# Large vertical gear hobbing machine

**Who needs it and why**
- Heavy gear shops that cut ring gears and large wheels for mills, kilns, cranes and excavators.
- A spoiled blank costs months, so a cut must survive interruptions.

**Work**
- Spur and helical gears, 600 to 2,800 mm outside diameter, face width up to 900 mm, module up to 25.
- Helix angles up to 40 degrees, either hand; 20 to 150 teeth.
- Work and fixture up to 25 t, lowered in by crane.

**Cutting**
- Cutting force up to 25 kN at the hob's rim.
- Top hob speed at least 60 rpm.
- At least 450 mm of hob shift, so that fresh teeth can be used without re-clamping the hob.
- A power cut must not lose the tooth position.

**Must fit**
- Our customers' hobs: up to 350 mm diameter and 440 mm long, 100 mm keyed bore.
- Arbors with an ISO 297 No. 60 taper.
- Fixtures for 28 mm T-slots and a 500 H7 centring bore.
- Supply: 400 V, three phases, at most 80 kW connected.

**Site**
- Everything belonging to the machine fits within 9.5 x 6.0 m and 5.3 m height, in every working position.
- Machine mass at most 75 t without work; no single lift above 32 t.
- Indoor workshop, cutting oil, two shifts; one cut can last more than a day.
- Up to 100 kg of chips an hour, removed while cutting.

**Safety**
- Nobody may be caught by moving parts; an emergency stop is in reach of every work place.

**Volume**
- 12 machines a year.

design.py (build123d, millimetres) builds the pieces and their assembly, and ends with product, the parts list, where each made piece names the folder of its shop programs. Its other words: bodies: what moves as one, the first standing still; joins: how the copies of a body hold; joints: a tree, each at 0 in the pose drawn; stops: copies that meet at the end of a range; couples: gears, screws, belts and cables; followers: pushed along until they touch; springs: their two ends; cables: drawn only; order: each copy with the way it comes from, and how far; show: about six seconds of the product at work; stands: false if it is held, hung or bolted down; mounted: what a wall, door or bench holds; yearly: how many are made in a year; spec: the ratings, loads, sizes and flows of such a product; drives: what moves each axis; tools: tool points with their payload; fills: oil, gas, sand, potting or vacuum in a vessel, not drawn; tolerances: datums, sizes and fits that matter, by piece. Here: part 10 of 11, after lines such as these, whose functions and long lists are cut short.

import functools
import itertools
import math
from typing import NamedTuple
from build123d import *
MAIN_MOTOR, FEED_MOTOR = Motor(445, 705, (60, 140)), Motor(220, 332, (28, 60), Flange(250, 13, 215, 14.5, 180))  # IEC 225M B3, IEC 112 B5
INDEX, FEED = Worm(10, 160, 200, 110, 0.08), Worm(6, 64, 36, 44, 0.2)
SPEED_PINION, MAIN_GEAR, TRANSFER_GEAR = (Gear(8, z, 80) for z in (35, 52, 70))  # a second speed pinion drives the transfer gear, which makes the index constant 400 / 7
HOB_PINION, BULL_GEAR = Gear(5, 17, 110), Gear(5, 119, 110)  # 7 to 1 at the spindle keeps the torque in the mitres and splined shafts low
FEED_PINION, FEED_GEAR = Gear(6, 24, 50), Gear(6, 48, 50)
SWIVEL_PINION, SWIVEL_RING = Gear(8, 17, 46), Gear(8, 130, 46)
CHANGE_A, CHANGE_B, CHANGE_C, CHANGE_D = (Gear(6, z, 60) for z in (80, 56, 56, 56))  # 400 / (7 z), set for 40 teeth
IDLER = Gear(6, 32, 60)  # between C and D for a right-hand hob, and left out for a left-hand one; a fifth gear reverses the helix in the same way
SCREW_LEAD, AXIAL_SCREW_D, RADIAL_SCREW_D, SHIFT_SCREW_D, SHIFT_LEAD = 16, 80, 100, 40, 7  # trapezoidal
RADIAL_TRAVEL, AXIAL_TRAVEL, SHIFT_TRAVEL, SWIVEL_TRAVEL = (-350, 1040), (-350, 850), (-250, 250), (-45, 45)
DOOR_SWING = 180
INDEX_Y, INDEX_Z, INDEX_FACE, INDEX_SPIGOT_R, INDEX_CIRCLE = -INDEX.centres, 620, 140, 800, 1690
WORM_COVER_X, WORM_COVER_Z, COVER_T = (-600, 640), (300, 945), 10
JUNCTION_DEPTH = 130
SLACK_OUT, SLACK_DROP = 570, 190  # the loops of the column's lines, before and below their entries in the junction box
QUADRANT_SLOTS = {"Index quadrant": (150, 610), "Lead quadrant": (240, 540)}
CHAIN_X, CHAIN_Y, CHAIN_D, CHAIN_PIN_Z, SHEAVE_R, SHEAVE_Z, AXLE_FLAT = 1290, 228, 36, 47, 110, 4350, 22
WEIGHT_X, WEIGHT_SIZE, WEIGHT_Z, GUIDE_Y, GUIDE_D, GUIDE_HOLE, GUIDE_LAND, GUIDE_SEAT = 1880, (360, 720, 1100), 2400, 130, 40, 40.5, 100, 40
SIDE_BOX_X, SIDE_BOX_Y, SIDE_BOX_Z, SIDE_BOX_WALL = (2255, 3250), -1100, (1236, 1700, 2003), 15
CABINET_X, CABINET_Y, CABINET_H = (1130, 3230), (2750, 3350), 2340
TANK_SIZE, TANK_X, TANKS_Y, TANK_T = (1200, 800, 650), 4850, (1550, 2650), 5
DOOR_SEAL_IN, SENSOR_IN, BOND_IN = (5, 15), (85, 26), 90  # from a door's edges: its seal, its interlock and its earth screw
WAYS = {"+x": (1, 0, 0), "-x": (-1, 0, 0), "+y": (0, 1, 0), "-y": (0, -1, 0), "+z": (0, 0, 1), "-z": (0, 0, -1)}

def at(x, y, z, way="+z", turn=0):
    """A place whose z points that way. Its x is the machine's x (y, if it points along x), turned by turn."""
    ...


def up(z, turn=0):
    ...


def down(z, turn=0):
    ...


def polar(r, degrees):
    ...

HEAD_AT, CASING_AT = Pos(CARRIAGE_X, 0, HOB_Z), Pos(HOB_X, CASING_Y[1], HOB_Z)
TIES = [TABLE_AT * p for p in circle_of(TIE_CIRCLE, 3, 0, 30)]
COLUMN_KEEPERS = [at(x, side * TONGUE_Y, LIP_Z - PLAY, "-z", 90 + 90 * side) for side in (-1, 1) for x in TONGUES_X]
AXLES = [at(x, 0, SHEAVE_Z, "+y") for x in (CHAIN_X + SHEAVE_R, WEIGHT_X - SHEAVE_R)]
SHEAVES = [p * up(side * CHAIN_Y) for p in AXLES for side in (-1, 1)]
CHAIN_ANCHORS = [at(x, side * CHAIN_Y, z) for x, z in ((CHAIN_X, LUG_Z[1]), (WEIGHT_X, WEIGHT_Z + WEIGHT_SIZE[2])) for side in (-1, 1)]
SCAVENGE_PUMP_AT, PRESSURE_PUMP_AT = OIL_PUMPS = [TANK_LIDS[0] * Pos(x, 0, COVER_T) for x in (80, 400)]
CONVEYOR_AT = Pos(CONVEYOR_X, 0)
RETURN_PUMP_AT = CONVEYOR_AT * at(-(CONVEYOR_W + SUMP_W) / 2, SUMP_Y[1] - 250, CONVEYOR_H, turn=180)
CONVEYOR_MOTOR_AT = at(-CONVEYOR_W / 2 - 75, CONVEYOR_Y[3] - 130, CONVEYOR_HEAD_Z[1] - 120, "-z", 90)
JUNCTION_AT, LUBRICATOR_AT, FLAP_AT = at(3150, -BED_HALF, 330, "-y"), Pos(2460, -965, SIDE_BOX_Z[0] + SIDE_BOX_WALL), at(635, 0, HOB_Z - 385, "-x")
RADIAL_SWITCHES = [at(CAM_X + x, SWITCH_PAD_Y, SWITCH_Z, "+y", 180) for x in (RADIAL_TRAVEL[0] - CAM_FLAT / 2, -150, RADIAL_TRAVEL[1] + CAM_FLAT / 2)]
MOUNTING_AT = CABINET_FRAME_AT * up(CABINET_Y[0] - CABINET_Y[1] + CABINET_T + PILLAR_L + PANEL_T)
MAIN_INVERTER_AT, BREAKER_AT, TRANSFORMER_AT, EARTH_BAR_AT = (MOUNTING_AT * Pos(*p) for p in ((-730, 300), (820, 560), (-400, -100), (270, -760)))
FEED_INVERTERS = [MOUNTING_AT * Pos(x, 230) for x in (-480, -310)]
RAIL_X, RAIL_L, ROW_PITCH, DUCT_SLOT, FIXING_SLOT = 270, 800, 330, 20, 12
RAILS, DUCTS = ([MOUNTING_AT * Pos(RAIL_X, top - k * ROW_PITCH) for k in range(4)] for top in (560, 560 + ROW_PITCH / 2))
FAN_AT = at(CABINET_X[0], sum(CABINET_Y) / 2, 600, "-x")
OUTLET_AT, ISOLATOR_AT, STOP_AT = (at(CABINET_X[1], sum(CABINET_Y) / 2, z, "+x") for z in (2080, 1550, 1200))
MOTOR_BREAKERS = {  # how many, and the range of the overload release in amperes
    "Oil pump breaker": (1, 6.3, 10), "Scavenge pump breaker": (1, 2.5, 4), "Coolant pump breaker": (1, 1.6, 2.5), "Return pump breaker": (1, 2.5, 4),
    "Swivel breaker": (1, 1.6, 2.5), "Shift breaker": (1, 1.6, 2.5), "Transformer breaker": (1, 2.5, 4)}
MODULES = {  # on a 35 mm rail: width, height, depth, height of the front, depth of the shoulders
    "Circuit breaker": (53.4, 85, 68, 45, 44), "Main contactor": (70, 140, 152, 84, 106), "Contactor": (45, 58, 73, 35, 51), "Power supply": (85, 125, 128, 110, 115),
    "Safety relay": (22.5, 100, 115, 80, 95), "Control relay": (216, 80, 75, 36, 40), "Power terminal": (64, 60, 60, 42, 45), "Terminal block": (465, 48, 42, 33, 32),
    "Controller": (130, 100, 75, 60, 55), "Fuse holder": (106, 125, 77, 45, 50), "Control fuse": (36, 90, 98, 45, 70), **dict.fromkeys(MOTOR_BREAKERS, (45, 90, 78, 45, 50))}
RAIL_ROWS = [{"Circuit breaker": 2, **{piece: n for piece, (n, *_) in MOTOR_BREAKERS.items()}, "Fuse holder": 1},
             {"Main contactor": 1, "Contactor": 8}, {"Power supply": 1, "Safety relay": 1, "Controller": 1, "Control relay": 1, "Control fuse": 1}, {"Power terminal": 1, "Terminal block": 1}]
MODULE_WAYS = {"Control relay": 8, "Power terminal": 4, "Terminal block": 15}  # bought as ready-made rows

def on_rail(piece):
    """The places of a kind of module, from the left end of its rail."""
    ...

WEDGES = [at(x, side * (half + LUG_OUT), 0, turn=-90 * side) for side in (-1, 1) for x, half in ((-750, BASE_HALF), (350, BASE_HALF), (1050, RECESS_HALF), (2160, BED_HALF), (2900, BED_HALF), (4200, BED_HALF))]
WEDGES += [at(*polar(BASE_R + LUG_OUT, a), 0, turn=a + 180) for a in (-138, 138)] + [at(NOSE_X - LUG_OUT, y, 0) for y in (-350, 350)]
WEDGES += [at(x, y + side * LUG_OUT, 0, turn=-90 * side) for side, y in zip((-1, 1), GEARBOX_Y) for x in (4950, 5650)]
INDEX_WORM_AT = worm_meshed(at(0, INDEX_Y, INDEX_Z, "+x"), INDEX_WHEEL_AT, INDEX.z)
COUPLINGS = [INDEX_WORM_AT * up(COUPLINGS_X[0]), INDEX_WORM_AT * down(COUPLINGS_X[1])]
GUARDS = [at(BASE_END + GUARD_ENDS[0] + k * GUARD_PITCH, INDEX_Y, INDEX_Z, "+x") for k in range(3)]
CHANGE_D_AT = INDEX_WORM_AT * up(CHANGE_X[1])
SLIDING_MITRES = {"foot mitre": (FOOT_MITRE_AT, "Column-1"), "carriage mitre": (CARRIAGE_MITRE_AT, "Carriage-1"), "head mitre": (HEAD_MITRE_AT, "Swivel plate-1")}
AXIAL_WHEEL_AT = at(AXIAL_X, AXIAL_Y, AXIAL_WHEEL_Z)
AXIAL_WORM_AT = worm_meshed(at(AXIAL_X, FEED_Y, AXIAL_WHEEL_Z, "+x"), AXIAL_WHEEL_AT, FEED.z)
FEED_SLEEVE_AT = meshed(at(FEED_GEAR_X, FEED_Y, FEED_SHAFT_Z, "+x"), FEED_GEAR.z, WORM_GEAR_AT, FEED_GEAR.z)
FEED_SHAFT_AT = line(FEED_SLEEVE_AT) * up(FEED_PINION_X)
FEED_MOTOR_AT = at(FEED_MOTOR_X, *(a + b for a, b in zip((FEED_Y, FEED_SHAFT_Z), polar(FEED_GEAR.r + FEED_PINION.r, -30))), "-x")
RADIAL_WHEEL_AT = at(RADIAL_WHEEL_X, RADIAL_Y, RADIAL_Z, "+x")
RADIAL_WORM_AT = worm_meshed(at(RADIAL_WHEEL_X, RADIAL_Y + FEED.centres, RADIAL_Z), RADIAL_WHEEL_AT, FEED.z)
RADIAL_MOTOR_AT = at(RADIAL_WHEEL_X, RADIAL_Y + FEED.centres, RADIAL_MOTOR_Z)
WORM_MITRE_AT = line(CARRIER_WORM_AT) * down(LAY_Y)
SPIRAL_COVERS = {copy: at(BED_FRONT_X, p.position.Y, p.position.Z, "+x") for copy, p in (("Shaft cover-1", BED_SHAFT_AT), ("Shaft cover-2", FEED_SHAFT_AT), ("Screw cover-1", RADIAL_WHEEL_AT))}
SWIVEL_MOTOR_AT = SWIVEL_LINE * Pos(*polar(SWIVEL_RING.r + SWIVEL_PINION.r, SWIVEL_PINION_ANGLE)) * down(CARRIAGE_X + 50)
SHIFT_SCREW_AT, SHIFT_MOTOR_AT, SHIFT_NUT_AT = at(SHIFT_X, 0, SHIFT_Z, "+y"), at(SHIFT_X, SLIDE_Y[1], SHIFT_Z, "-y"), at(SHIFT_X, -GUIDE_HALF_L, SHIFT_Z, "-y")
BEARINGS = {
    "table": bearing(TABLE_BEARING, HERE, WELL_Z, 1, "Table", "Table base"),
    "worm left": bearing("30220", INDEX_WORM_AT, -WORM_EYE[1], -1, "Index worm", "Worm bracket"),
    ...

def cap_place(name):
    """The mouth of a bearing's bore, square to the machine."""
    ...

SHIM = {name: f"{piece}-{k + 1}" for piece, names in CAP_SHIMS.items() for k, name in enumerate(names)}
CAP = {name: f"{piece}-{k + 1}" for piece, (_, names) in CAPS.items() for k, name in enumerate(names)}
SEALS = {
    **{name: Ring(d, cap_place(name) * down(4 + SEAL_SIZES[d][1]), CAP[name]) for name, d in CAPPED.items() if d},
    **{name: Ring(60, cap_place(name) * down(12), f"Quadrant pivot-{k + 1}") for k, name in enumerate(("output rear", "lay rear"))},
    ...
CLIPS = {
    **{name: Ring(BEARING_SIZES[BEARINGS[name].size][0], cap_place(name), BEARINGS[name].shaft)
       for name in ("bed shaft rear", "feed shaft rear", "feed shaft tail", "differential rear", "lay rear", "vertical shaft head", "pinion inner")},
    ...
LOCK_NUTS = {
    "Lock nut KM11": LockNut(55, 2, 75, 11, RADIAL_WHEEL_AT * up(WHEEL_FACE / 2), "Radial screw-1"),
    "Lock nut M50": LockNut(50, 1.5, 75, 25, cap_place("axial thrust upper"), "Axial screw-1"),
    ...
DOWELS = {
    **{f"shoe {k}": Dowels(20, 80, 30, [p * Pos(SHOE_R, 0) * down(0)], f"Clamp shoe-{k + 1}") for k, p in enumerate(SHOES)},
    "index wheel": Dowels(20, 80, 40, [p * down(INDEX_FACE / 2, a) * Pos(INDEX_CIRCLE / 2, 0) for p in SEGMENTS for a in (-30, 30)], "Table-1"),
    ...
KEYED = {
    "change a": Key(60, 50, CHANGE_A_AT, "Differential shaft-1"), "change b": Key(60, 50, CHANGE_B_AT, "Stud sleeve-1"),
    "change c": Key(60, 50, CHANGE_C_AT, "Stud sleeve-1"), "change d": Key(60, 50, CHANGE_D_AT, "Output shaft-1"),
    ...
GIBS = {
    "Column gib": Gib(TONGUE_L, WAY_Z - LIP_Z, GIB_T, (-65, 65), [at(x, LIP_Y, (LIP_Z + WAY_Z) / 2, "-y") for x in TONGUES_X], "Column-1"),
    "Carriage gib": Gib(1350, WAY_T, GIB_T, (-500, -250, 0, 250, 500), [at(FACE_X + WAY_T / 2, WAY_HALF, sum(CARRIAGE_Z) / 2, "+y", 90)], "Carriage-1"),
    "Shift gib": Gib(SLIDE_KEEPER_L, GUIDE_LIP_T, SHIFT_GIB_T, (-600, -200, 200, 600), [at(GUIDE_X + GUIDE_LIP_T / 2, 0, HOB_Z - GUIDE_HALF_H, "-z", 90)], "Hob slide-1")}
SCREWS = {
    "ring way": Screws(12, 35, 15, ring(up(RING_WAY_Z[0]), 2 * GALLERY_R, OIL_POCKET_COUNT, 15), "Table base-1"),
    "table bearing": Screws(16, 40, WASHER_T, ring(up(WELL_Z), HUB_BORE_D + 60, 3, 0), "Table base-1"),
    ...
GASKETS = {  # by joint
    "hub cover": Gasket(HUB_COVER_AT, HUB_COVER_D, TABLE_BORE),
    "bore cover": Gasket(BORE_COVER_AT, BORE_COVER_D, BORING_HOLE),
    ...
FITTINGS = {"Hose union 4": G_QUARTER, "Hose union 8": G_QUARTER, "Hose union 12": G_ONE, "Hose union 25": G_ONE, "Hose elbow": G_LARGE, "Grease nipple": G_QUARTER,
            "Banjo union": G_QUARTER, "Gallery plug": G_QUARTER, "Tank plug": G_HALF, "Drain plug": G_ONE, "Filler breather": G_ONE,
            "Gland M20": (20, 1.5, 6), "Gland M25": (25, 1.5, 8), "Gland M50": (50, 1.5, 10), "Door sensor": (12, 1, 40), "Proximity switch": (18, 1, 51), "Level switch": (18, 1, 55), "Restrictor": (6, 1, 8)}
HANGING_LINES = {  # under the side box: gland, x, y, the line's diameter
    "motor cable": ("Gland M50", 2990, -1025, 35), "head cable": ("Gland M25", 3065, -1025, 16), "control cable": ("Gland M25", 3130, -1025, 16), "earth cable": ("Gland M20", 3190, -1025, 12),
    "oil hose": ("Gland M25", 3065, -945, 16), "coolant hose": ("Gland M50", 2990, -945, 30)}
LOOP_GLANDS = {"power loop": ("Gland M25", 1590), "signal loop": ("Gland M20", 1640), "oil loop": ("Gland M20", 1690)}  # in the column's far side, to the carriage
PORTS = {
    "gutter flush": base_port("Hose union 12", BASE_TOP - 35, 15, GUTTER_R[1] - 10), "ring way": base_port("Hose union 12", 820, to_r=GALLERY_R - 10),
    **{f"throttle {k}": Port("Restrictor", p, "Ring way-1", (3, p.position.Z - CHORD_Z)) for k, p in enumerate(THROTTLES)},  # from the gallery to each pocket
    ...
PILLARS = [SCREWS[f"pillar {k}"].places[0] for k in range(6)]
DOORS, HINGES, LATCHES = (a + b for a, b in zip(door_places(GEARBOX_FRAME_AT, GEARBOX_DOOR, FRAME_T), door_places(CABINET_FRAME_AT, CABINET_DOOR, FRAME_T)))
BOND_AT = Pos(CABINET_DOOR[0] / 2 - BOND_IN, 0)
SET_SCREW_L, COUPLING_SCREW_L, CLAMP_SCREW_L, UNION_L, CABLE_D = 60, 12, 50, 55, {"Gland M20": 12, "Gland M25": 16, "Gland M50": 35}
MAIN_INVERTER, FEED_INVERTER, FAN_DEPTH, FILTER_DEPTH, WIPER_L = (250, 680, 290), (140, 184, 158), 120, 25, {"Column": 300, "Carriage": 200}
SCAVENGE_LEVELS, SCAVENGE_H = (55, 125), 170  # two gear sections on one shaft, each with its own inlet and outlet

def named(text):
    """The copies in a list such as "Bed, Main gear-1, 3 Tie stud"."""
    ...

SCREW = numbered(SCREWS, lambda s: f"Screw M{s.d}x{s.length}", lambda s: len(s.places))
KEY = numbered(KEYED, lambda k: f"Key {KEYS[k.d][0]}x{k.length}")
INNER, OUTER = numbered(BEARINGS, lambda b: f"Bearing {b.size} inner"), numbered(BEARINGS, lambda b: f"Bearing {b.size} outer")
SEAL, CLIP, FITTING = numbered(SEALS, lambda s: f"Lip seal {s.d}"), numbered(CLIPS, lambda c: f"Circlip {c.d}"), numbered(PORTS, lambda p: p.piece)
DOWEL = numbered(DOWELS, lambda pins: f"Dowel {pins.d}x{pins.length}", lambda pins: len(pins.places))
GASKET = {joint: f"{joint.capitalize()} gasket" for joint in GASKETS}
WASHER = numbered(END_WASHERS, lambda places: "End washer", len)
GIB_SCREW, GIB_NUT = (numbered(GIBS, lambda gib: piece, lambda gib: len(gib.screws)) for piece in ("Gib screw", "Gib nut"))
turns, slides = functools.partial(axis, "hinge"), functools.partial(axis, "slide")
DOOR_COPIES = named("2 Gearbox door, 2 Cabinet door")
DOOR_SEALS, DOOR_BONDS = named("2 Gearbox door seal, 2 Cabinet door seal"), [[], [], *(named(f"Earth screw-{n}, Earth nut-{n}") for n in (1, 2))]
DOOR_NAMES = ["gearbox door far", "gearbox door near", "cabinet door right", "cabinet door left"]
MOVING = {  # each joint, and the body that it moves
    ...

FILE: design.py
    "output shaft": turns("frame", CHANGE_D_AT, "+x", "Output shaft, Shaft coupling-2, Coupling screw-2, Change gear 56-4, Shaft collar-2"),
    "index shaft": turns("frame", GUARDS[1], "+x", "Index shaft"),
    "index worm": turns("frame", INDEX_WORM_AT, "+x", "Index worm, Shaft coupling-1, Coupling screw-1"),
    "axial screw": turns("radial", AXIAL_WHEEL_AT, "+z", "Axial screw, Feed wheel-2, Screw spacer"),
    "axial worm": turns("radial", AXIAL_WORM_AT, "+x", "Axial worm, Feed gear-2, Worm spacer"),
    "feed sleeve": turns("radial", FEED_SLEEVE_AT, "+x", "Feed sleeve gear"),
    "feed shaft": turns("frame", FEED_SHAFT_AT, "+x", "Feed shaft, Feed gear-1, Feed spacer, Change gear 28"),
    "feed motor": turns("frame", FEED_MOTOR_AT, "+x", "Feed motor shaft-1, Feed pinion"),
    "radial screw": turns("frame", RADIAL_WHEEL_AT, "+x", "Radial screw, Feed wheel-1, Thrust sleeve"),
    "radial motor": turns("frame", RADIAL_WORM_AT, "+z", "Radial worm, Feed motor shaft-2"),
    "swivel motor": turns("axial", SWIVEL_MOTOR_AT, "+x", "Swivel motor shaft, Swivel pinion"),
    "shift motor": turns("shift", SHIFT_MOTOR_AT, "+y", "Shift screw, Shift coupling, Shift motor shaft"),
    "counterweight": slides("radial", Pos(WEIGHT_X, 0, WEIGHT_Z), "+z", "Counterweight, Chain anchor-3, Chain anchor-4", range=[-z for z in AXIAL_TRAVEL[::-1]]),
    **{f"sheave {k + 1}": turns("radial", p, "+y", f"Chain sheave-{k + 1}") for k, p in enumerate(SHEAVES)},
    **{f"radial switch {k + 1}": slides("frame", p * Pos(0, 10, 20), "-z", f"Limit switch plunger-{k + 1}", range=[0, 6]) for k, p in enumerate(RADIAL_SWITCHES)},
    **{door: turns("frame", HINGES[2 * k], "-z" if k % 2 else "+z", f"{DOOR_COPIES[k]}, Hinge socket-{2 * k + 1}, Hinge socket-{2 * k + 2}, Latch housing-{k + 1}",
                   range=[0, DOOR_SWING], after={f"latch {k + 1}": 90}, lifts_off=True, holds_by="hand") for k, door in enumerate(DOOR_NAMES)},
    **{f"latch {k + 1}": turns(door, LATCHES[k], "+x" if k < 2 else "-y", f"Latch handle-{k + 1}, Latch tongue-{k + 1}", range=[0, 90], holds_by=named(f"Latch handle-{k + 1}, Latch housing-{k + 1}"))
       for k, door in enumerate(DOOR_NAMES)}}
PRESSED = [(INNER[name][0], b.shaft) for name, b in BEARINGS.items()] + [(OUTER[name][0], b.housing) for name, b in BEARINGS.items()] + [(KEY[name][0], k.shaft) for name, k in KEYED.items()]
PRESSED += [(SEAL[name][0], seal.host) for name, seal in SEALS.items()] + [(pin, pins.into) for name, pins in DOWELS.items() for pin in DOWEL[name]]
CARRIED = PRESSED + [(screw, s.into) for name, s in SCREWS.items() for screw in SCREW[name]] + [(cap, BEARINGS[name].housing) for name, cap in CAP.items()]
CARRIED += [(shim, BEARINGS[name].housing) for name, shim in SHIM.items()]
CARRIED += [(copies[name][0], entry.host) for copies, table in ((CLIP, CLIPS), (FITTING, PORTS)) for name, entry in table.items()]
CARRIED += [(SEAL[name][0], BEARINGS[name].housing) for name in SEALS if name in CAP] + [(name + "-1", nut.shaft) for name, nut in LOCK_NUTS.items()]
CARRIED += [(washer, SCREWS[name].into) for name in WASHER for washer in WASHER[name]] + [(part, gib.host) for name, gib in GIBS.items() for part in GIB_SCREW[name] + GIB_NUT[name]]
CARRIED += [(piece + "-1", SCREWS[joint].into) for joint, piece in GASKET.items()] + [(part, door) for door, seal, bond in zip(DOOR_COPIES, DOOR_SEALS, DOOR_BONDS) for part in (seal, *bond)]
GEARING = [  # follower, driver, ratio, the follower's copy and the driver's
    ("pinion shaft", "hob", -BULL_GEAR.z / HOB_PINION.z, "Pinion shaft, Bull gear"),
    ("head mitre", "pinion shaft", 1, "Sliding mitre gear-3, Pinion shaft"),
    ("swivel shaft", "head mitre", 1, "Mitre gear-3, Sliding mitre gear-3"),
    ("carriage mitre", "swivel shaft", 1, "Sliding mitre gear-2, Mitre gear-2"),
    ("vertical shaft", "carriage mitre", 1, "Vertical shaft, Sliding mitre gear-2"),
    ("foot mitre", "vertical shaft", 1, "Sliding mitre gear-1, Vertical shaft"),
    ("column shaft", "foot mitre", -1, "Mitre gear-1, Sliding mitre gear-1"),
    ("input shaft", "column shaft", -MAIN_GEAR.z / SPEED_PINION.z, "Speed pinion, Main gear-1"),
    ("main sleeve", "column shaft", -1, "Main sleeve gear, Main gear-1"),
    ("bed shaft", "main sleeve", 1, "Bed shaft, Main sleeve gear"),
    ("input sun", "bed shaft", -SPEED_PINION.z / TRANSFER_GEAR.z, "Transfer gear, Speed pinion-2"),
    ("planet 1", "input sun", 1, "Planet gear-1, Input sun gear"),
    ("planet 2", "input sun", -1, "Planet gear-2, Input sun gear"),
    ("output sun", "planet 1", -1, "Mitre gear-4, Planet gear-1"),
    ("stud gears", "output sun", -CHANGE_A.z / CHANGE_B.z, "Change gear 56, Change gear 80"),
    ("idler", "stud gears", -CHANGE_C.z / IDLER.z, "Change gear 32, Change gear 56-3"),
    ("output shaft", "idler", -IDLER.z / CHANGE_D.z, "Change gear 56-4, Change gear 32"),
    ("index shaft", "output shaft", 1, "Index shaft, Shaft coupling-2"),
    ("index worm", "index shaft", 1, "Shaft coupling-1, Index shaft"),
    ("table", "index worm", -1 / INDEX.z, "Index wheel-4, Index worm"),
    ("axial screw", "axial", -360 / SCREW_LEAD, "Axial screw, Axial nut"),
    ("axial worm", "axial screw", FEED.z, "Axial worm, Feed wheel-2"),
    ("feed sleeve", "axial worm", -1, "Feed sleeve gear, Feed gear-2"),
    ("feed shaft", "feed sleeve", 1, "Feed shaft, Feed sleeve gear"),
    ("feed motor", "feed shaft", -FEED_GEAR.z / FEED_PINION.z, "Feed pinion, Feed gear-1"),
    ("radial screw", "radial", -360 / SCREW_LEAD, "Radial screw, Radial nut"),
    ("radial motor", "radial screw", -FEED.z, "Radial worm, Feed wheel-1"),
    ("swivel motor", "swivel", -SWIVEL_RING.z / SWIVEL_PINION.z, "Swivel pinion, Swivel ring"),
    ("shift motor", "shift", 360 / SHIFT_LEAD, "Shift screw, Shift nut")]
PRESSED_ON = {  # a piece, and what is pressed or shrunk onto it or into it
    "Gear casing": "Bearing sleeve", "Bed shaft": "Speed pinion-2", "Feed shaft": "Feed gear-1", "Radial screw": "Feed wheel-1", "Input sun gear": "Transfer gear, Wrapped bush-3, Wrapped bush-4",
    "Differential carrier": "2 Planet pin", "Planet gear-1": "Wrapped bush-1", "Planet gear-2": "Wrapped bush-2", "Differential shaft": "Mitre gear-4", "Lay shaft": "Mitre gear-6",
    "Feed motor shaft-1": "Feed pinion", "Feed motor shaft-2": "Radial worm", "Column": "2 Guide rod", "Column shaft": "Main gear-1, Mitre gear-1",
    "Input shaft": "Speed pinion, Input pulley", "Main motor shaft": "Motor pulley", "Axial worm": "Feed gear-2", "Axial screw": "Feed wheel-2", "Port cover": "Conduit",
    "Swivel shaft": "Mitre gear-2, Mitre gear-3", "Swivel plate": "Swivel ring, Mitre bung", "Swivel motor shaft": "Swivel pinion", "Shift coupling": "Shift screw, Shift motor shaft",
    "Hob spindle": "Bull gear", "Outboard support": "Support bush", "Column cap": "Wrapped bush-5", "Carriage": "Sealing cap",
    **{f"Stud sleeve-{n}": f"Stud bush-{2 * n - 1}, Stud bush-{2 * n}" for n in (1, 2, 3)}}
WELDED_TO = {
    "Step treads": "2 Step side", "Mitre sump": "Stand pipe", "Cabinet shell": "2 Cabinet plate, Cabinet front, 6 Panel pillar",
    **{f"Tank shell-{n}": f"Tank end-{n}, Tank front-{n}, Tank baffle-{n}" for n in (1, 2)}, **{f"Tank front-{n}": f"Drain boss-{n}" for n in (1, 2)},
    **{f"Floor lug-{k + 1}": host for k, host in enumerate(named("Step side, Step side, Cabinet plate, Cabinet plate, Tank end-1, Tank front-1, Tank end-2, Tank front-2"))},
    **{f"Ladder rail-{k + 1}": named("12 Ladder rung") + named("6 Ladder stay")[k::2] for k in range(2)},
    "Gearbox door frame": "4 Hinge pin", "Cabinet front": named("8 Hinge pin")[4:], **{door: named("8 Hinge socket")[2 * k:2 * k + 2] for k, door in enumerate(DOOR_COPIES)}}
SNAPPED_ON = {f"Top-hat rail-{k + 1}": ", ".join(f"{n} {piece}" for piece, n in row.items()) for k, row in enumerate(RAIL_ROWS)}


# ---------------------------------------------------------------- order of assembly
X, Y, Z = (Vector(WAYS[way]) for way in ("+x", "+y", "+z"))


def put(copies, *moves, **how):
    """One step; the moves lead from the place outward."""
    way = {"path": [list(move) for move in moves]} if moves[1:] else {"from": list(moves[0].normalized()), "travel": moves[0].length} if moves else {}
    return [{"put": named(copies), **way, **how}]


def group(name, steps, *moves, **how):
    return [{"group": name, "steps": sum(steps, [])}] + put(["@" + name], *moves, **how)


def screwed(name, *then, only=slice(None)):
    """A joint's screws, those that point one way in one step."""
    s, ways = SCREWS[name], {}
    for copy, place in zip(SCREW[name][only], s.places[only]):
        ways.setdefault(tuple(round(c, 6) for c in Plane(place).z_dir), []).append(copy)
    return [step for way, screws in ways.items() for step in put(screws, Vector(way) * (s.length + 5), *then)]


def fitted(copies, joint, *moves):
    gasket = put(GASKET[joint], *moves) if joint in GASKETS else []
    return gasket + put(copies, *moves) + screwed(joint)


def pressed(name, travel=150, *then):
    return put(INNER[name] + OUTER[name], Plane(BEARINGS[name].place).z_dir * travel, *then)


def clipped(name, travel=150, *then):
    return put(CLIP[name], Plane(CLIPS[name].place).z_dir * travel, *then)


def sealed(name, *moves):
    """A cap or pivot with its lip seal."""
    return group(name + " cap", [put(SEALS[name].host), put(SEAL[name], Plane(SEALS[name].place).z_dir * 30)], *moves)


def capped(name, travel=150, *then):
    moves = Plane(cap_place(name)).z_dir * travel, *then
    clip = clipped(name, travel, *then) if name in CLIPS else []
    shim = put(SHIM[name], *moves) if name in SHIM else []
    return pressed(name, travel, *then) + clip + shim + (sealed(name, *moves) if name in SEALS else put(CAP[name], *moves)) + screwed(name, *then)


def pinned(name, *then, only=slice(None)):
    return put(DOWEL[name][only], Plane(DOWELS[name].places[0]).z_dir * (DOWELS[name].length + 20), *then)


def ported(host, *later):
    """The fittings of a copy but those that come later, those that point one way in one step."""
    ways = {}
    for name, port in PORTS.items():
        if port.host == host and name not in later:
            ways.setdefault(tuple(round(c, 6) for c in Plane(port.place).z_dir), []).extend(FITTING[name])
    return [step for way, fittings in ways.items() for step in put(fittings, Vector(way) * 60)]


def plugged(name, *then):
    """One fitting, and its further way out."""
    return put(FITTING[name], Plane(PORTS[name].place).z_dir * (FITTINGS[PORTS[name].piece][2] + 10), *then)


def washered(name, travel, *then):
    return put(WASHER[name], Plane(SCREWS[name].places[0]).z_dir * travel, *then) + put(SCREW[name], Plane(SCREWS[name].places[0]).z_dir * travel, *then)


def gibbed(name, move, *then):
    """A gib, its set screws and their lock nuts."""
    out = Plane(GIBS[name].places[0]).z_dir * 110
    return put(f"{len(GIBS[name].places)} {name}", move) + put(GIB_SCREW[name], out, *then) + put(GIB_NUT[name], out, *then)


def sliding_mitre(n, travel, then=(), nut_way=()):
    """Its two bearings, their ring, the gear, its nut and its seal."""
    name = list(SLIDING_MITRES)[n - 1]
    out = Plane(SLIDING_MITRES[name][0]).z_dir
    moves = out * -travel, *then
    seated = pressed(name + " 0", travel, *then) + pressed(name + " 1", travel, *then) + put(f"Bearing ring-{n}", *moves) + put(SCREW[name], *moves)
    return seated + put(f"Sliding mitre gear-{n}", *moves) + put(f"Sleeve nut-{n}", out * 50, *nut_way) + put(SEAL[name], out * 50, *nut_way)


def clamp_shoe(k, angle):
    """A shoe, its dowel pressed in at the bench, goes in from behind and round the T-slot."""
    return group(f"shoe {k + 1}", [put(f"Clamp shoe-{k + 1}"), pinned(f"shoe {k}")], X * 250, turn={"at": list(HEAD_AT.position), "axis": list(X), "angle": angle})


def anchored(k):
    return group(f"anchor {k + 1}", [put(f"Chain anchor-{k + 1}"), pinned(f"chain pin {k}")], Z * 100)


def sheave_axle(a):
    steps = [put(f"Sheave axle-{a + 1}")]
    for k, side in ((2 * a, -1), (2 * a + 1, 1)):
        steps += [group(f"sheave {k + 1}", [put(f"Chain sheave-{k + 1}"), pressed(f"sheave {k} near"), pressed(f"sheave {k} far")], Y * side * 100), clipped(f"sheave {k}")]
    return group(f"axle {a + 1}", steps, Z * 500)


def keyed(*names):
    return [step for name in names for step in put(KEY[name], Plane(KEYED[name].place).x_dir * 30)]


def with_keys(shaft_copy, keys, *moves):
    return group(shaft_copy.lower(), [put(shaft_copy), keyed(*keys)], *moves)


def with_inner_ring(name, *moves, keys=()):
    """A shaft on whose end the inner ring of its roller bearing is pressed beforehand."""
    return group(name + " ring", [put(BEARINGS[name].shaft), put(INNER[name], Plane(BEARINGS[name].place).z_dir * -50), keyed(*keys)], *moves)


def hung(k):
    """A door with its latch, on its hinges."""
    out, n = Plane(LATCHES[k]).z_dir * 100, k + 1
    leaf = [put(DOOR_COPIES[k]), put(f"Hinge socket-{2 * n - 1}, Hinge socket-{2 * n}", out), put(f"Latch housing-{n}, Latch handle-{n}", out), put(f"Latch tongue-{n}", -out),
            put(DOOR_SEALS[k], -out), *(put(part, way) for part, way in zip(DOOR_BONDS[k], (out, -out))), put(f"Hinge pin-{2 * n - 1}, Hinge pin-{2 * n}", Z * -60)]
    return group(DOOR_NAMES[k], leaf, Plane(LATCHES[k]).x_dir * 22, out)


def bushed_sleeve(n):
    return put(f"Stud sleeve-{n}") + put(f"Stud bush-{2 * n - 1}", X * -80) + put(f"Stud bush-{2 * n}", X * 80)


def coupled(n, *moves):
    return group(f"coupling {n}", [put(f"Shaft coupling-{n}"), put(f"Coupling screw-{n}", Plane(COUPLINGS[n - 1]).x_dir * 30)], *moves)


def quadrant_set(k, name, gears, studs):
    """A quadrant on its pivot, and the two gears on its stud."""
    n, out = k + 1, X * 450
    arm = group(f"quadrant {n}", [put(list(QUADRANT_SLOTS)[k]), *(put(f"T-nut-{s + 3}", X * -60) + put(f"Change gear stud-{s}", X * 60) for s in studs)], X * 200, Z * -40, X * 250)
    stud = group(f"stud gears {n}", [bushed_sleeve(n), keyed(name + " b", name + " c"), *(put(gear, X * 200) for gear in named(gears))], out)
    return sealed(("output rear", "lay rear")[k], out) + arm + screwed(f"quadrant {k}"), stud + fitted(f"End washer-{3 * n}", f"stud {k}", out)


def tank(n, lid):
    steps = [put(f"Tank shell-{n}"), put(f"Tank baffle-{n}", X * 500), put(f"Tank end-{n}", X * -50), put(f"Tank front-{n}", X * 50), put(f"Drain boss-{n}", X * 50)]
    return group(f"tank {n}", steps, Z * 300) + ported(f"Drain boss-{n}") + put(f"Level gauge-{n}", X * 50) + fitted(lid, f"tank lid {n - 1}", Z * 50) + ported(lid)


BASE_ORDER = [
    put("Table base"), put(SEAL["table hub"], Z * -100), put("20 Levelling wedge", Z * -100), put(OUTER["table"], Z * 1000), fitted(named("9 End washer")[6:], "table bearing", Z * 600),
    put("Inlet seal", Z * 200), group("ring way", [put("Ring way"), ported("Ring way-1")], Z * 200), screwed("ring way"), fitted("Stop button-2", "base stop", Y * -300),
    ported("Table base-1"), fitted("Nose deck", "nose deck", Z * 100), fitted("2 Corner deck", "corner deck", Z * 100), fitted("2 Side deck", "side deck", Z * 100),
    put("Nose seam strip, 2 Side seam strip", Z * 100),
    group("table", [put("Table"), put("Hub spacer", Z * -500), put(INNER["table"], Z * -500), put("Hub nut", Z * -250), put("Hub nut screw", X * 50),
                    put("Index wheel-1, Index wheel-3", Z * -700), fitted("Index wheel-2, Index wheel-4", "index wheel", Z * -700), pinned("index wheel"), fitted("Hub cover", "hub cover", Z * -50)], Z * 1100), put("Worm shim", Y * -200),
    group("index worm", [put("Worm bracket"), put("Index worm", X * 1100), capped("worm left"), capped("worm right")], Y * -700), screwed("worm bracket"), pinned("worm bracket"),
    fitted("Worm cover", "worm cover", Y * -100), fitted("Inspection cover", "inspection cover", Y * -300), coupled(1, X * 900), capped("index shaft front"),
    fitted("Bed", "bed", X * 300), pinned("bed"), ported("Bed-1"),
    *(put(f"Shaft guard-{k + 1}", X * 2400) + capped(f"index shaft {k}", 50, X * 100, Y * -500) for k in range(2)), put("Index shaft", X * 4400), put("Shaft guard-3", X * 900),
    *(screwed(f"guard {k}", Z * -100, Y * -500) for k in range(3)),
    *(put(OUTER[name], X * 100, Z * 500) for name in ("bed shaft front", "feed shaft front", "radial front")), fitted("3 Limit switch body, 3 Limit switch plunger", "radial switches", Y * 100)]
APRON_ORDER = [
    put("Apron cheek-2"), fitted("Radial nut", "radial nut", X * 250), pressed("main sleeve rear"), pressed("feed sleeve rear"), put("Main sleeve gear", X * -300), put("Feed sleeve gear", X * -300),
    group("front cheek", [put("Apron cheek-1"), pressed("main sleeve front"), pressed("feed sleeve front")], X * -150),
    fitted("Oil pan", "oil pan 0", Z * -100), screwed("oil pan 1")]
CARRIAGE_ORDER = [
    put("Carriage"), clamp_shoe(0, -90), clamp_shoe(1, 90), ported("Carriage-1", "rear mitres"),
    sliding_mitre(2, 750, nut_way=[X * 100, Z * 900]), pressed("swivel shaft rear", 35, Z * -650), put("Swivel spacer", Z * -650), put("Mitre gear-2", Z * -650),
    with_keys("Swivel shaft", ["rear mitre", "front mitre"], X * -350), washered("rear mitre", 300), put("Sealing cap", X * 50),
    pressed("swivel shaft front"), put("Shaft collar-4", X * -150), put("Mitre gear-3", X * -150), washered("front mitre", 100),
    put(GASKET["mitre sump"], Z * -500), group("mitre sump", [put("Mitre sump"), put("Stand pipe", Z * 50)], Z * -500), screwed("mitre sump", Z * -500),
    fitted("Swivel motor case, Swivel motor shaft", "swivel motor", X * 550), put("Swivel pinion", X * -100), put("Axial nut", Z * -200, X * 400), screwed("axial nut", Z * -100, X * 400),
    put("Axial screw", Z * -1330, X * 400), put(SEAL["axial screw"], Z * -200), pressed("axial screw foot", -200), put("Screw spacer", Z * -200), keyed("axial wheel"), plugged("rear mitres"), anchored(0), anchored(1),
    gibbed("Carriage gib", X * 500), fitted("2 Carriage keeper", "carriage keepers", X * 150), put("2 Carriage wiper", Z * -50), fitted("Carriage wiper-3, Carriage wiper-4", "carriage wipers", Z * 150),
    fitted("Terminal box-2", "terminal box 1", Y * 50), fitted("Oil distributor-3", "distributor 2", Y * 50), fitted("Stop button-3", "carriage stop", Y * -50)]
COLUMN_ORDER = [
    put("Column"), sliding_mitre(1, 500, nut_way=[Z * 2700]), put(SEAL["worm bath"], X * 40, Z * 2900),
    pressed("column shaft front", 80, Z * 2900), put("Mitre gear-1", X * 28, Z * -400), put("Column spacer", X * 40, Z * 2900), put("Main gear-1", Z * -500),
    with_keys("Column shaft", ["column gear", "column mitre"], X * 1900), capped("column shaft rear", 1100),
    put("Speed pinion", Z * 2600), group("input shaft", [put("Input shaft"), pressed("input front", -200), put("Pinion spacer", X * -200), keyed("speed pinion")], X * 1200),
    washered("speed pinion", 50, Z * 2600), capped("input rear", 550), clipped("input pulley", -500), put("Shaft collar-3", X * 500), keyed("input pulley"), put("Input pulley", X * 500), washered("input pulley", 400),
    pressed("axial worm rear", 40, Z * -300), put("Worm spacer", X * -20, Z * -300), put("Feed gear-2", Z * -400), with_keys("Axial worm", ["worm gear"], X * -1250), capped("axial worm front"),
    put("Feed wheel-2", Y * -20, Z * -300), group("carriage", CARRIAGE_ORDER, Z * 2900), washered("axial wheel", 200), fitted("Foot sump", "foot sump", Z * -150),
    group("apron", APRON_ORDER, Z * -200), screwed("cheek 0", Z * 2800), screwed("cheek 1", X * 70, Z * 2800), pinned("cheek 0", Z * 2900), pinned("cheek 1", X * 70, Z * 2900),
    plugged("near way", Y * 400, Z * 2900), plugged("far way", Y * -400, Z * 2900), plugged("radial nut", X * 70, Z * 2900), screwed("gussets", Y * 200, Z * 2800),
    *(plugged(name, Z * 2900) for name in ("gear jet", "feed jet", "input bearing")), plugged("foot mitres", X * 60, Z * 2900), plugged("pulley bearing", Z * 100, X * -700, Z * 2900),
    *(plugged(f"axial switch {k}", X * 60, Z * 2900) for k in range(3)),
    *(plugged(name) for name in (*LOOP_GLANDS, "coolant elbow", "foot drain")), put("Oil distributor-2", Z * 2400), screwed("distributor 1", Z * 2400), gibbed("Column gib", Z * -100, Z * -500),
    put("2 Column wiper", X * -300), fitted("Column wiper-3, Column wiper-4", "column wipers", X * 200), put(list(SPIRAL_COVERS), X * -50)]
CAP_ORDER = [
    group("cap", [put("Column cap"), put("Wrapped bush-5", Z * -100), pressed("axial thrust lower"), plugged("thrust bearings", Z * 500)], Z * 200), screwed("cap", Y * 100, Z * 500, only=slice(0, 6, 2)),
    screwed("cap", Y * -100, Z * 500, only=slice(1, 6, 2)), pinned("cap", Y * 100, Z * 500, only=slice(1)), pinned("cap", Y * -100, Z * 500, only=slice(1, 2)),
    pressed("axial thrust upper", 500), put("Lock nut M50-1", Z * 500), capped("vertical shaft head", 500, Z * 500), sheave_axle(0), sheave_axle(1), screwed("axles"), fitted("Cap lid", "cap lid", Z * 100)]
SIDE_BOX_ORDER = [
    put("Side box", Y * -200), screwed("side box", Z * 500), ported("Side box-1"), put("Lubricator", Z * 500), screwed("lubricator", Z * 500),
    put("Terminal box-1", Y * -20, Z * 300), screwed("terminal box 0", Z * 300), put("Oil distributor-1", Y * -20, Z * 200), screwed("distributor 0", Z * 200)]
DIFFERENTIAL_ORDER = [
    put("Differential carrier"), pressed("carrier front", -50), fitted("Carrier ring-1", "carrier front", X * -50),
    group("input sun", [put("Input sun gear"), put("Wrapped bush-3", X * 60), put("Wrapped bush-4", X * -60)], X * 165, Y * 300),
    *(group(f"planet {n}", [put(f"Planet gear-{n}"), put(f"Wrapped bush-{n}", Z * 60 * side)], Z * 28 * side, Y * 300) + put(f"Planet pin-{n}", Z * 150 * side) for n, side in ((1, 1), (2, -1))),
    put(DOWEL["planet pins"], Y * 160), put("Mitre gear-4", X * 28, Y * 300), put("Carrier spacer", X * 150), put("Carrier wheel", X * 100), pressed("carrier rear"),
    fitted("Carrier ring-2", "carrier wheel", X * 50), put("Sun spacer", X * -150), keyed("transfer gear"), put("Transfer gear", X * -150), clipped("transfer gear")]
GEARBOX_ORDER = [
    put("Gearbox housing"), fitted("Bore cover", "bore cover", Y * 100), put(OUTER["lay front"], X * 50, Z * 800), pressed("carrier worm near", 50, Z * 800), put("Differential worm", Y * 540, Z * 800),
    capped("carrier worm far", 50, Y * 200, Z * 800), clipped("worm mitre back", -150, Z * 800), put(KEY["worm mitre"], Plane(WORM_MITRE_AT).x_dir * 30, Y * 100, Z * 800),
    put("Mitre gear-5", Y * 150, Z * 800), put("Mitre gear-6", X * -17, Z * 800, aside={copy: [0, -40, 0] for copy in ("Mitre gear-5", *CLIP["worm mitre back"])}), clipped("worm mitre", 30, Z * 800),
    with_inner_ring("lay front", X * 1200, keys=["lay mitre"]), pressed("lay rear", 500), clipped("lay rear", 500),
    put("Output shaft", X * 1400), capped("output front", 300), pressed("output rear", 500), coupled(2, X * -150),
    put(OUTER["differential front"], X * 50, Z * 700), group("differential", DIFFERENTIAL_ORDER, Z * 800), with_inner_ring("differential front", X * 1200, keys=["output sun"]), capped("differential rear", 500),
    put("Speed pinion-2", Vector(0, *polar(30, 30)), Z * 600), group("axial motor", [put("Feed motor case-1, Feed motor shaft-1"), put("Feed pinion", X * -90)], X * 600), screwed("feed motor"),
    put("Feed gear-1", X * -90, Z * 500), pressed("radial worm foot", 300), put("Radial worm", Z * 300), put("Feed wheel-1", Y * -20, Z * 300), ported("Gearbox housing-1")]
(INDEX_ARM, INDEX_STUD), (LEAD_ARM, LEAD_STUD) = quadrant_set(0, "change", "Change gear 56, Change gear 56-3", (1, 3)), quadrant_set(1, "lead", "Change gear 56-2, Change gear 48", (2,))
CHANGE_GEAR_ORDER = [
    INDEX_ARM, LEAD_ARM, *(clipped(name, -450) for name in ("change a", "change d", "lead a")), put("2 Shaft collar", X * 450), keyed("change a", "change d", "lead a", "lead d", "lock"),
    fitted("Differential lock", "lock", X * 450), put("Change gear 80, Change gear 28", X * 450), fitted("End washer-1", "change a", X * 450), fitted("End washer-4", "lead a", X * 450),
    group("idler", [bushed_sleeve(3), put("Idler spacer", X * 200), keyed("idler")], X * 450), INDEX_STUD, put("Change gear 32", X * 450), washered("stud 2", 450),
    LEAD_STUD, put("Change gear 56-4, Change gear 70", X * 450), fitted("End washer-2", "change d", X * 450), fitted("End washer-5", "lead d", X * 450)]
PANEL_ORDER = [
    put("Mounting panel"), fitted("4 Top-hat rail", "rails", Y * -50), fitted("4 Wiring duct", "ducts", Y * -80), *(put(named(modules)[k::2], Y * -30) for modules in SNAPPED_ON.values() for k in (0, 1)),
    *(fitted(copies, joint, Y * -100) for copies, joint in (("Main inverter", "main inverter"), ("2 Feed inverter", "feed inverters"), ("Main breaker", "breaker"),
                                                           ("Control transformer", "transformer"), ("Earth bar", "earth bar")))]
SWIVEL_ORDER = [
    put("Swivel plate"), keyed("swivel ring 0", "swivel ring 1"), put("Swivel ring", X * 150), sliding_mitre(3, 110, [X * -250], [X * -250]), fitted("Shift nut", "shift nut", Y * -150),
    fitted("Swivel scale", "scale", X * -10, Z * 200), put("Mitre bung", Y * 100), plugged("front mitres"), fitted("Mitre lid", "mitre lid", X * -50)]
SPINDLE_ORDER = [
    put("Hob spindle"), sealed("nose", Y * -1200), pressed("spindle nose", -1200), put("Lock nut KM30-1", Y * -1150), keyed("bull gear"), fitted("2 Drive key", "drive keys", Y * 50)]
CASING_ORDER = [
    put("Gear casing"), put("Pinion shaft", Y * 400),
    capped("pinion inner", 1250), plugged("nose gallery", Y * -350), plugged("pump entry"), plugged("head filler")]
HEAD_ORDER = [
    group("swivel", SWIVEL_ORDER, X * -300), screwed("shoe 0"), screwed("shoe 1"), fitted("Pointer", "pointer", X * -300),
    group("slide", [put("Hob slide"), gibbed("Shift gib", X * 200), put("2 Clamp screw", Z * -60), ported("Hob slide-1"), fitted("Terminal box-3", "terminal box 2", Z * 50)], X * -350),
    put("Slide keeper-1", Y * 1500), put("Slide keeper-2", Y * -1500), screwed("slide keeper 0", X * -150), screwed("slide keeper 1", X * -150),
    group("spindle", SPINDLE_ORDER, Y * 2400), screwed("nose cap"), group("casing", CASING_ORDER, Y * -1200), screwed("casing", Y * -350), pinned("casing", Y * -350),
    put("Bull gear", Y * -500), put("Lock nut KM25-1", Y * -400),
    group("pinion bearing", [put("Bearing sleeve"), pressed("pinion outer", 50)], Y * -38, X * -150, Y * -300), screwed("bearing sleeve"),
    group("gear cover", [put("Gear cover"), put("Cover seal", in_place="opened")], Y * -300), screwed("gear cover"),
    pressed("spindle tail 0", 300), pressed("spindle tail 1", 300), put("Lock nut KM20-1", Y * -300),
    group("tail cover", [put("Tail cover"), put(SEAL["tail"], Y * -30)], Y * -200), screwed("tail cover"), put(SEAL["shift screw"], Y * 50, X * 200, Y * -600),
    group("shift screw", [put("Shift screw"), keyed("shift coupling"), put("Shift coupling", Y * 100)], Y * 2200), pressed("shift thrust 0"), pressed("shift thrust 1"), put("Lock nut M25-1", Y * -100),
    fitted("Shift cap", "shift cap", Y * -100), fitted("Shift motor case, Shift motor shaft", "shift motor", Y * 100),
    group("drum cover", [put("Drum cover"), fitted("Head pump", "head pump", X * 50)], X * -250), screwed("drum cover"), fitted("Head sump", "head sump", Z * -100), put("Eye bolt", Z * 100),
    group("arbor", [put("Hob arbor"), put("Arbor spacer-1", Y * 800), keyed("hob"), put("Hob", Y * 800), put("Arbor spacer-2", Y * 350), put("Arbor nut", Y * 300)], Y * 250, X * -400), put("Drawbar", Y * -1150),
    group("support", [put("Outboard support"), put("Support bush", Y * -200), plugged("support bush"), keyed("support")], Y * 200, X * -400), screwed("support"),
    fitted("Chip deflector", "deflector", Z * -200), fitted("Splash flap", "flap", X * -100), fitted("Coolant cock", "coolant valve", Z * 300)]
ORDER = [
    *BASE_ORDER, put("2 Column keeper", Y * 80, Z * 300), put("Column keeper-3, Column keeper-4", Y * -80, Z * 300), group("column", COLUMN_ORDER, Z * 600),
    *(screwed("column keepers", Z * -240, X * (3900 - p.position.X), Z * 600, only=slice(3 * k, 3 * k + 3)) for k, p in enumerate(COLUMN_KEEPERS)),
    with_inner_ring("bed shaft front", X * 3500), capped("bed shaft rear", 250), with_inner_ring("feed shaft front", X * 3500), capped("feed shaft rear", 1000),
    with_inner_ring("radial front", X * 3500), pressed("radial thrust inner", 900), capped("radial thrust outer", 900), put("Thrust sleeve", X * 900), clipped("bed gear inner", -150),
    keyed("bed gear", "feed gear", "radial wheel"),
    group("gearbox", GEARBOX_ORDER, X * 1200), screwed("gearbox", Y * -150, only=slice(4)), screwed("gearbox", Y * 150, only=slice(4, 8)),
    pinned("gearbox", Y * -150, only=slice(1)), pinned("gearbox", Y * 150, only=slice(1, 2)), clipped("bed gear outer", 30, Z * 400), put("Feed spacer", X * 500), put("Lock nut KM11-1", X * 600),

    *(put(f"Anchor stud-{k + 1}", Z * 150, Plane(p).x_dir * -600) for k, p in enumerate(WEDGES)),
    capped("feed shaft tail", 500), capped("radial tail", 100, Z * 300), *CHANGE_GEAR_ORDER,
    group("lid", [put("Gearbox lid"), ported("Gearbox lid-1")], Z * 100), pinned("gearbox lid"), screwed("gearbox lid"), pressed("radial worm head"),
    put("Motor seat shim", Z * 50), group("motor seat", [put("Motor seat"), put(SEAL["radial worm"], Z * 50)], Z * 50),
    fitted("Feed motor case-2, Feed motor shaft-2", "radial motor", Z * 100),
    fitted("Feed hood", "feed hood", Z * 450), ported("Feed hood-1"), fitted("Tool tray", "tool tray", Z * 100), fitted("Gearbox door frame", "door frame", X * 100), ported("Gearbox door frame-1"), hung(0), hung(1),
    fitted("Trough lid", "trough lid", Z * 100), put("Safety mat", Z * 100), fitted("Control panel-2", "bed panel", Y * -400), fitted("Drip tray", "drip tray", Y * -500), fitted("Junction box", "junction box", Y * -300),
    put("Vertical shaft", Z * 2800), put("2 Guide rod", Z * 3000),
    group("counterweight", [put("Counterweight"), anchored(2), anchored(3)], Z * 1800),
    *CAP_ORDER, *HEAD_ORDER, fitted("2 Way cover", "way covers", Z * 150), put("Motor bracket", Z * 900), screwed("motor bracket", Z * 700),
    put("4 Jack stud", Z * 250), put("4 Jack nut", Z * 200), put("Motor plate", Z * 200), put(named("8 Jack nut")[4:], Z * 200),
    group("main motor", [put("Main motor case, Main motor shaft"), put("Motor pulley", X * -200)], Z * 60, X * 900),
    *(screwed("main motor", Y * side * 150, Z * 600, only=slice(k, 4, 2)) for k, side in enumerate((-1, 1))), put("Belt", in_place="wound"),
    fitted("Motor hood", "motor hood", Z * 600), fitted("Motor blower", "blower", X * 100), *SIDE_BOX_ORDER,
    group("port cover", [put("Port cover"), put("Conduit", X * 100)], Y * -400), screwed("port cover"), fitted("Side box hood", "side hood", Z * 45, Y * -500),
    fitted("Rating plate", "rating plate", Y * -100), fitted("Control panel", "control panel", Y * 100), fitted("Trip cam", "radial cam", Y * 100),
    group("ladder", [put("Ladder rail-1"), put("12 Ladder rung", X * 50), put("Ladder rail-2", X * 50), put("6 Ladder stay", Y * 50)], Y * -300), screwed("ladder"),
    *(put(f"T-nut-{k + 1}", Plane(p).x_dir * -150, Z * 100) for k, p in enumerate(TIES)), put("Pedestal", Z * 950), put("3 Tie stud", Z * 900),
    put("6 Work stud", Z * 80), put("6 Heel stud", Z * 80), put("6 Clamp post", Z * 300), put("6 Work clamp", Z * 120), put("6 Clamp nut", Z * 80),
    fitted("Chip conveyor, Return pump", "conveyor", Y * 1500),
    put("8 Floor lug", Z * 100), put("8 Floor stud", Z * 50), group("steps", [put("Step treads"), put("2 Step side", Z * -200)], Y * -200, Z * 300),
    group("cabinet", [put("Cabinet plate-1"), put("Cabinet shell", Z * 100), put("6 Panel pillar", Y * -600), put("Cabinet front", Y * -100), group("panel", PANEL_ORDER, Y * -30, Z * 1900),
                      put([SCREW[f"pillar {k}"][0] for k in range(len(PILLARS))], Y * -400, Z * 1900), put("Cabinet plate-2", Z * 100), ported("Cabinet front-1"), hung(2), hung(3)], Z * 300),
    group("gland plate", [put("Gland plate"), ported("Gland plate-1"), put("2 Gland nut", Y * 30)], Y * -100), screwed("gland plate"),
    put("Filter fan", X * -200), fitted("Outlet filter", "fans", X * 100), fitted("Isolator", "isolator", X * 100), fitted("Stop button", "stop button", X * 100),
    tank(1, "Oil tank lid-1"), tank(2, "Coolant tank lid-1"), put("Chip basket", Z * 300),
    fitted("Oil pump, Scavenge pump", "oil pumps", Z * 450), fitted("Return filter", "filter", Z * 250), fitted("Oil valve block", "oil valves", Z * 100), fitted("Coolant pump", "coolant pump", Z * 400)]


# ---------------------------------------------------------------- lines
def lead(d, *points, finish="black rubber"):
    """A cable, hose or chain through (body, point, way) stations."""
    return {"d": d, "finish": finish, "through": [[body, list(Vector(point)), list(Vector(WAYS.get(way, way)).normalized())] for body, point, way in points]}


def balance_chain(y):
    (front, rear), top = (p.position.X for p in AXLES), SHEAVE_Z + SHEAVE_R
    return lead(CHAIN_D, ("axial", (CHAIN_X, y, CHAIN_ANCHORS[0].position.Z + CHAIN_PIN_Z), "+z"), ("radial", (CHAIN_X, y, SHEAVE_Z), "+z"), ("radial", (front, y, top), "+x"), ("radial", (rear, y, top), "+x"),
                ("radial", (WEIGHT_X, y, SHEAVE_Z), "-z"), ("counterweight", (WEIGHT_X, y, CHAIN_ANCHORS[2].position.Z + CHAIN_PIN_Z), "-z"), finish="blackened steel")


def hanging_line(k, name):
    """From the side box, round the index shaft and in a slack loop to the bed; the loop has the length for the column's whole travel."""
    (_, x, y, d), box = HANGING_LINES[name], JUNCTION_AT.position + Vector(90 * k - 225, -JUNCTION_DEPTH, 0)
    return lead(d, *(("radial", (x, y, SIDE_BOX_Z[0] - drop), "-z") for drop in (0, 45)), ("radial", (x - 130, INDEX_Y - 130 - 12 * k, INDEX_Z + 130), (-0.3, -0.7, -1)),
                ("frame", box + Vector(0, -SLACK_OUT, 0), "-z"), ("frame", box + Vector(0, SLACK_DROP - SLACK_OUT, -SLACK_DROP), "+y"), ("frame", box, "+y"))


def routed(d, corners, finish="black rubber", bend=5, body="frame"):
    """A line on one body through corners, bent to so many diameters where there is room."""
    points = [p for k, p in enumerate(map(Vector, corners)) if not k or (p - Vector(corners[k - 1])).length > 1]
    points = [p for k, p in enumerate(points) if k in (0, len(points) - 1) or (p - points[k - 1]).get_angle(points[k + 1] - p) > 1]
    stations = []
    for k, (a, b) in enumerate(zip(points, points[1:])):
        step = (b - a).normalized() * min(bend * d, 0.48 * (b - a).length)
        stations += [(body, a + step * (k > 0), tuple(step)), (body, b - step * (k < len(points) - 2), tuple(step))]
    return lead(d, *stations, finish=finish)


def laid(d, start, end, *floor, bend=5):
    """A line from one mouth to another by way of points on the floor."""
    def riser(place, spot):
        out = (place * up(4 * d)).position
        return [place.position, out] + [Vector(*spot, out.Z)] * (out.Z > 250)
    return routed(d, riser(start, floor[0]) + [(x, y, d / 2 + 1) for x, y in floor] + riser(end, floor[-1])[::-1], bend=bend)


def mouth(name):
    port = PORTS[name]
    return port.place * up(UNION_L if "union" in port.piece else 0)


def terminal_box(place, d, length):
    """Where a motor's cable ends, just inside its terminal box."""
    return place * at(0, 0.745 * d - 5, -0.4 * length, "+y")


def junction_entry(k):
    return JUNCTION_AT * at(65 * k - 80, -100, JUNCTION_DEPTH / 2, "-y")


def field_cable(name, end, lane, *floor):
    """From its gland on the cabinet, along a lane at that y, to what it serves."""
    gland = PORTS[name]
    x = gland.place.position.X
    return laid(CABLE_D[gland.piece], gland.place, end, (x, CABINET_Y[0] - 500), (x, lane), (floor[0][0], lane), *floor)


def under_the_bed(k):
    return junction_entry(k).position.X, junction_entry(k).position.Y


def module_way(piece, k):
    ways = MODULE_WAYS.get(piece, 1)
    return on_rail(piece)[k // ways] * Pos(MODULES[piece][0] * ((k % ways + 0.5) / ways - 0.5), 0)


def pole(piece, k, side):
    """Where a wire enters a module from above (1) or below (-1), on the mounting panel."""
    _, high, _, _, shoulder = MODULES[piece]
    return (MOUNTING_AT.inverse() * module_way(piece, k) * Pos(0, side * high / 2, min(0.6 * shoulder, 35))).position, side


def lug(place, x, y, z):
    return (MOUNTING_AT.inverse() * place * Pos(x, y, z)).position, math.copysign(1, y)


def wire(d, start, end, finish="black plastic"):
    """A wire on the mounting panel: through the nearest slots of the ducts, and from duct to duct in a loom at their left ends."""
    def drop(point, side):
        if abs(point.X - RAIL_X) > RAIL_L / 2:
            return [point, point + Vector(0, side * 80)]
        duct = min((y for y in ((MOUNTING_AT.inverse() * p).position.Y for p in DUCTS) if side * (y - point.Y) > 0), key=lambda y: abs(y - point.Y))
        slot = RAIL_X + DUCT_SLOT * round((point.X - RAIL_X) / DUCT_SLOT)
        return [point, point + Vector(0, side * 20), Vector(slot, duct - side * 50, point.Z), Vector(slot, duct, point.Z)]

    first, last, loom = drop(*start), drop(*end), RAIL_X - RAIL_L / 2 - 40
    between = [] if abs(first[-1].Y - last[-1].Y) < 15 else [Vector(loom, p.Y, p.Z) for p in (first[-1], last[-1])]
    return routed(d, [(MOUNTING_AT * Pos(p)).position for p in first + between + last[::-1]], finish, 3)


def to_gland(name, start):
    """From a terminal down to the cabinet's floor and out through a gland."""
    gland, top = PORTS[name], (MOUNTING_AT * Pos(start[0])).position
    return routed(CABLE_D[gland.piece], [top, (top.X, top.Y, gland.place.position.Z), (gland.place * up(-200)).position, gland.place.position], bend=3)


def bent(d, start, end, *corners, finish="black rubber"):
    return routed(d, [start.position, *corners, end.position], finish, 3)


def door_strap(door, x):
    """From the earth bar over the cabinet's floor and up beside the hinges, and in a slack bow to the door's earth screw."""
    screw, start = door * BOND_AT * up(12), (EARTH_BAR_AT * Pos(x, 0, 12)).position
    post, floor = (screw * Pos(BOND_IN, 0, 80)).position, TANK_T + 40
    strap = routed(6, [start, start - Y * 70, (start.X, start.Y - 70, floor), (post.X, start.Y - 70, floor), (post.X, post.Y, floor), post + Z * 100], EARTH_GREEN, 3)
    leaf = DOOR_NAMES[DOORS.index(door)]
    strap["through"] += lead(6, (leaf, (screw * up(70)).position + Z * 100, "-z"), (leaf, screw.position + Z * 3, "-z"))["through"]
    return strap


EARTH_GREEN = "#7fb23a plastic"
OIL_X, OIL_Y, COOLANT_Y, PORT_LEVEL = TANK_X - TANK_SIZE[0] / 2, *TANKS_Y, TANK_SIZE[2] + COVER_T + 55
PUMP_BOXES = {"oil pump": terminal_box(PRESSURE_PUMP_AT * down(110), 220, 340), "scavenge pump": terminal_box(SCAVENGE_PUMP_AT * down(SCAVENGE_H), 180, 280)}
RETURN_BOX, CONVEYOR_BOX = terminal_box(RETURN_PUMP_AT * down(70), 150, 240), terminal_box(CONVEYOR_AT * CONVEYOR_MOTOR_AT, 130, 220)
FEED_BOX, RADIAL_BOX = (terminal_box(place, FEED_MOTOR.d, FEED_MOTOR.length) for place in (FEED_MOTOR_AT, RADIAL_MOTOR_AT * down(0, 180)))
TERMINALS = ["feed motor", "radial motor", "oil pump", "scavenge pump", "coolant pump", "return pump", "head motors", "shift motor", "lubricator", "column controls", "switch 0", "switch 1", "switch 2", "doors", "valves"]
terminal = lambda name, side=1: pole("Terminal block", TERMINALS.index(name), side)
FEEDERS = [("Circuit breaker", 0), ("Circuit breaker", 1), *((piece, k) for piece, (n, *_) in MOTOR_BREAKERS.items() for k in range(n))]
feeder = lambda k, side: pole(*FEEDERS[k], side)
BREAKER_TOP, ISOLATOR_BACK = (BREAKER_AT * Pos(0, 72, 45)).position, ISOLATOR_AT.position
CABINET_WIRES = [
    routed(35, [mouth("supply").position, (mouth("supply").position.X, ISOLATOR_BACK.Y, 165), (CABINET_X[1] - 250, ISOLATOR_BACK.Y, 400), ISOLATOR_BACK + Vector(-250, 0, -25), ISOLATOR_BACK - Z * 25], bend=3),
    routed(28, [ISOLATOR_BACK + Z * 25, ISOLATOR_BACK + Vector(-120, 0, 25), ISOLATOR_BACK + Vector(-120, 0, 650), BREAKER_TOP + Z * 200, BREAKER_TOP], bend=3),
    *(wire(10, lug(BREAKER_AT, x, -80, 35), (pole("Fuse holder", 0, 1)[0] + X * x, 1)) for x in (-35, 0, 35)),
    *(wire(10, (pole("Fuse holder", 0, -1)[0] + X * x, -1), (pole("Main contactor", 0, 1)[0] + X * 0.6 * x, 1)) for x in (-35, 0, 35)),
    *(wire(10, (pole("Main contactor", 0, -1)[0] + X * x, -1), lug(MAIN_INVERTER_AT, x - 60, -310, 180)) for x in (-20, 0, 20)),
    *(wire(10, lug(MAIN_INVERTER_AT, 20 * k + 30, -310, 180), pole("Power terminal", k, 1)) for k in range(3)),
    wire(8, lug(BREAKER_AT, 0, -80, 20), feeder(8, -1)), *(wire(6, feeder(k, -1), feeder(k + 1, -1)) for k in range(8)),
    *(link for k, p in enumerate(FEED_INVERTERS) for link in (wire(7, feeder(k, 1), lug(p, 0, 79, 80)), wire(7, lug(p, 0, -79, 80), terminal(TERMINALS[k])))),
    *(link for k, feed in enumerate((2, 3, 4, 5, 6, 6, 7, 7)) for link in (wire(6, feeder(feed, 1), pole("Contactor", k, 1)), wire(6, pole("Contactor", k, -1), terminal(TERMINALS[feed])))),
    wire(5, feeder(8, 1), lug(TRANSFORMER_AT, 0, 60, 130)),
    *(wire(5, lug(TRANSFORMER_AT, x, -60, 130), end, "red plastic") for x, end in ((20, pole("Power supply", 0, -1)), (0, terminal("lubricator")))),
    bent(5, TRANSFORMER_AT * Pos(-20, -60, 130), FAN_AT * up(-FAN_DEPTH), (TRANSFORMER_AT * Pos(-20, -670, 130)).position, (FAN_AT * up(-300)).position, finish="red plastic"),
    wire(5, pole("Power supply", 0, 1), pole("Control fuse", 0, 1), "blue plastic"),
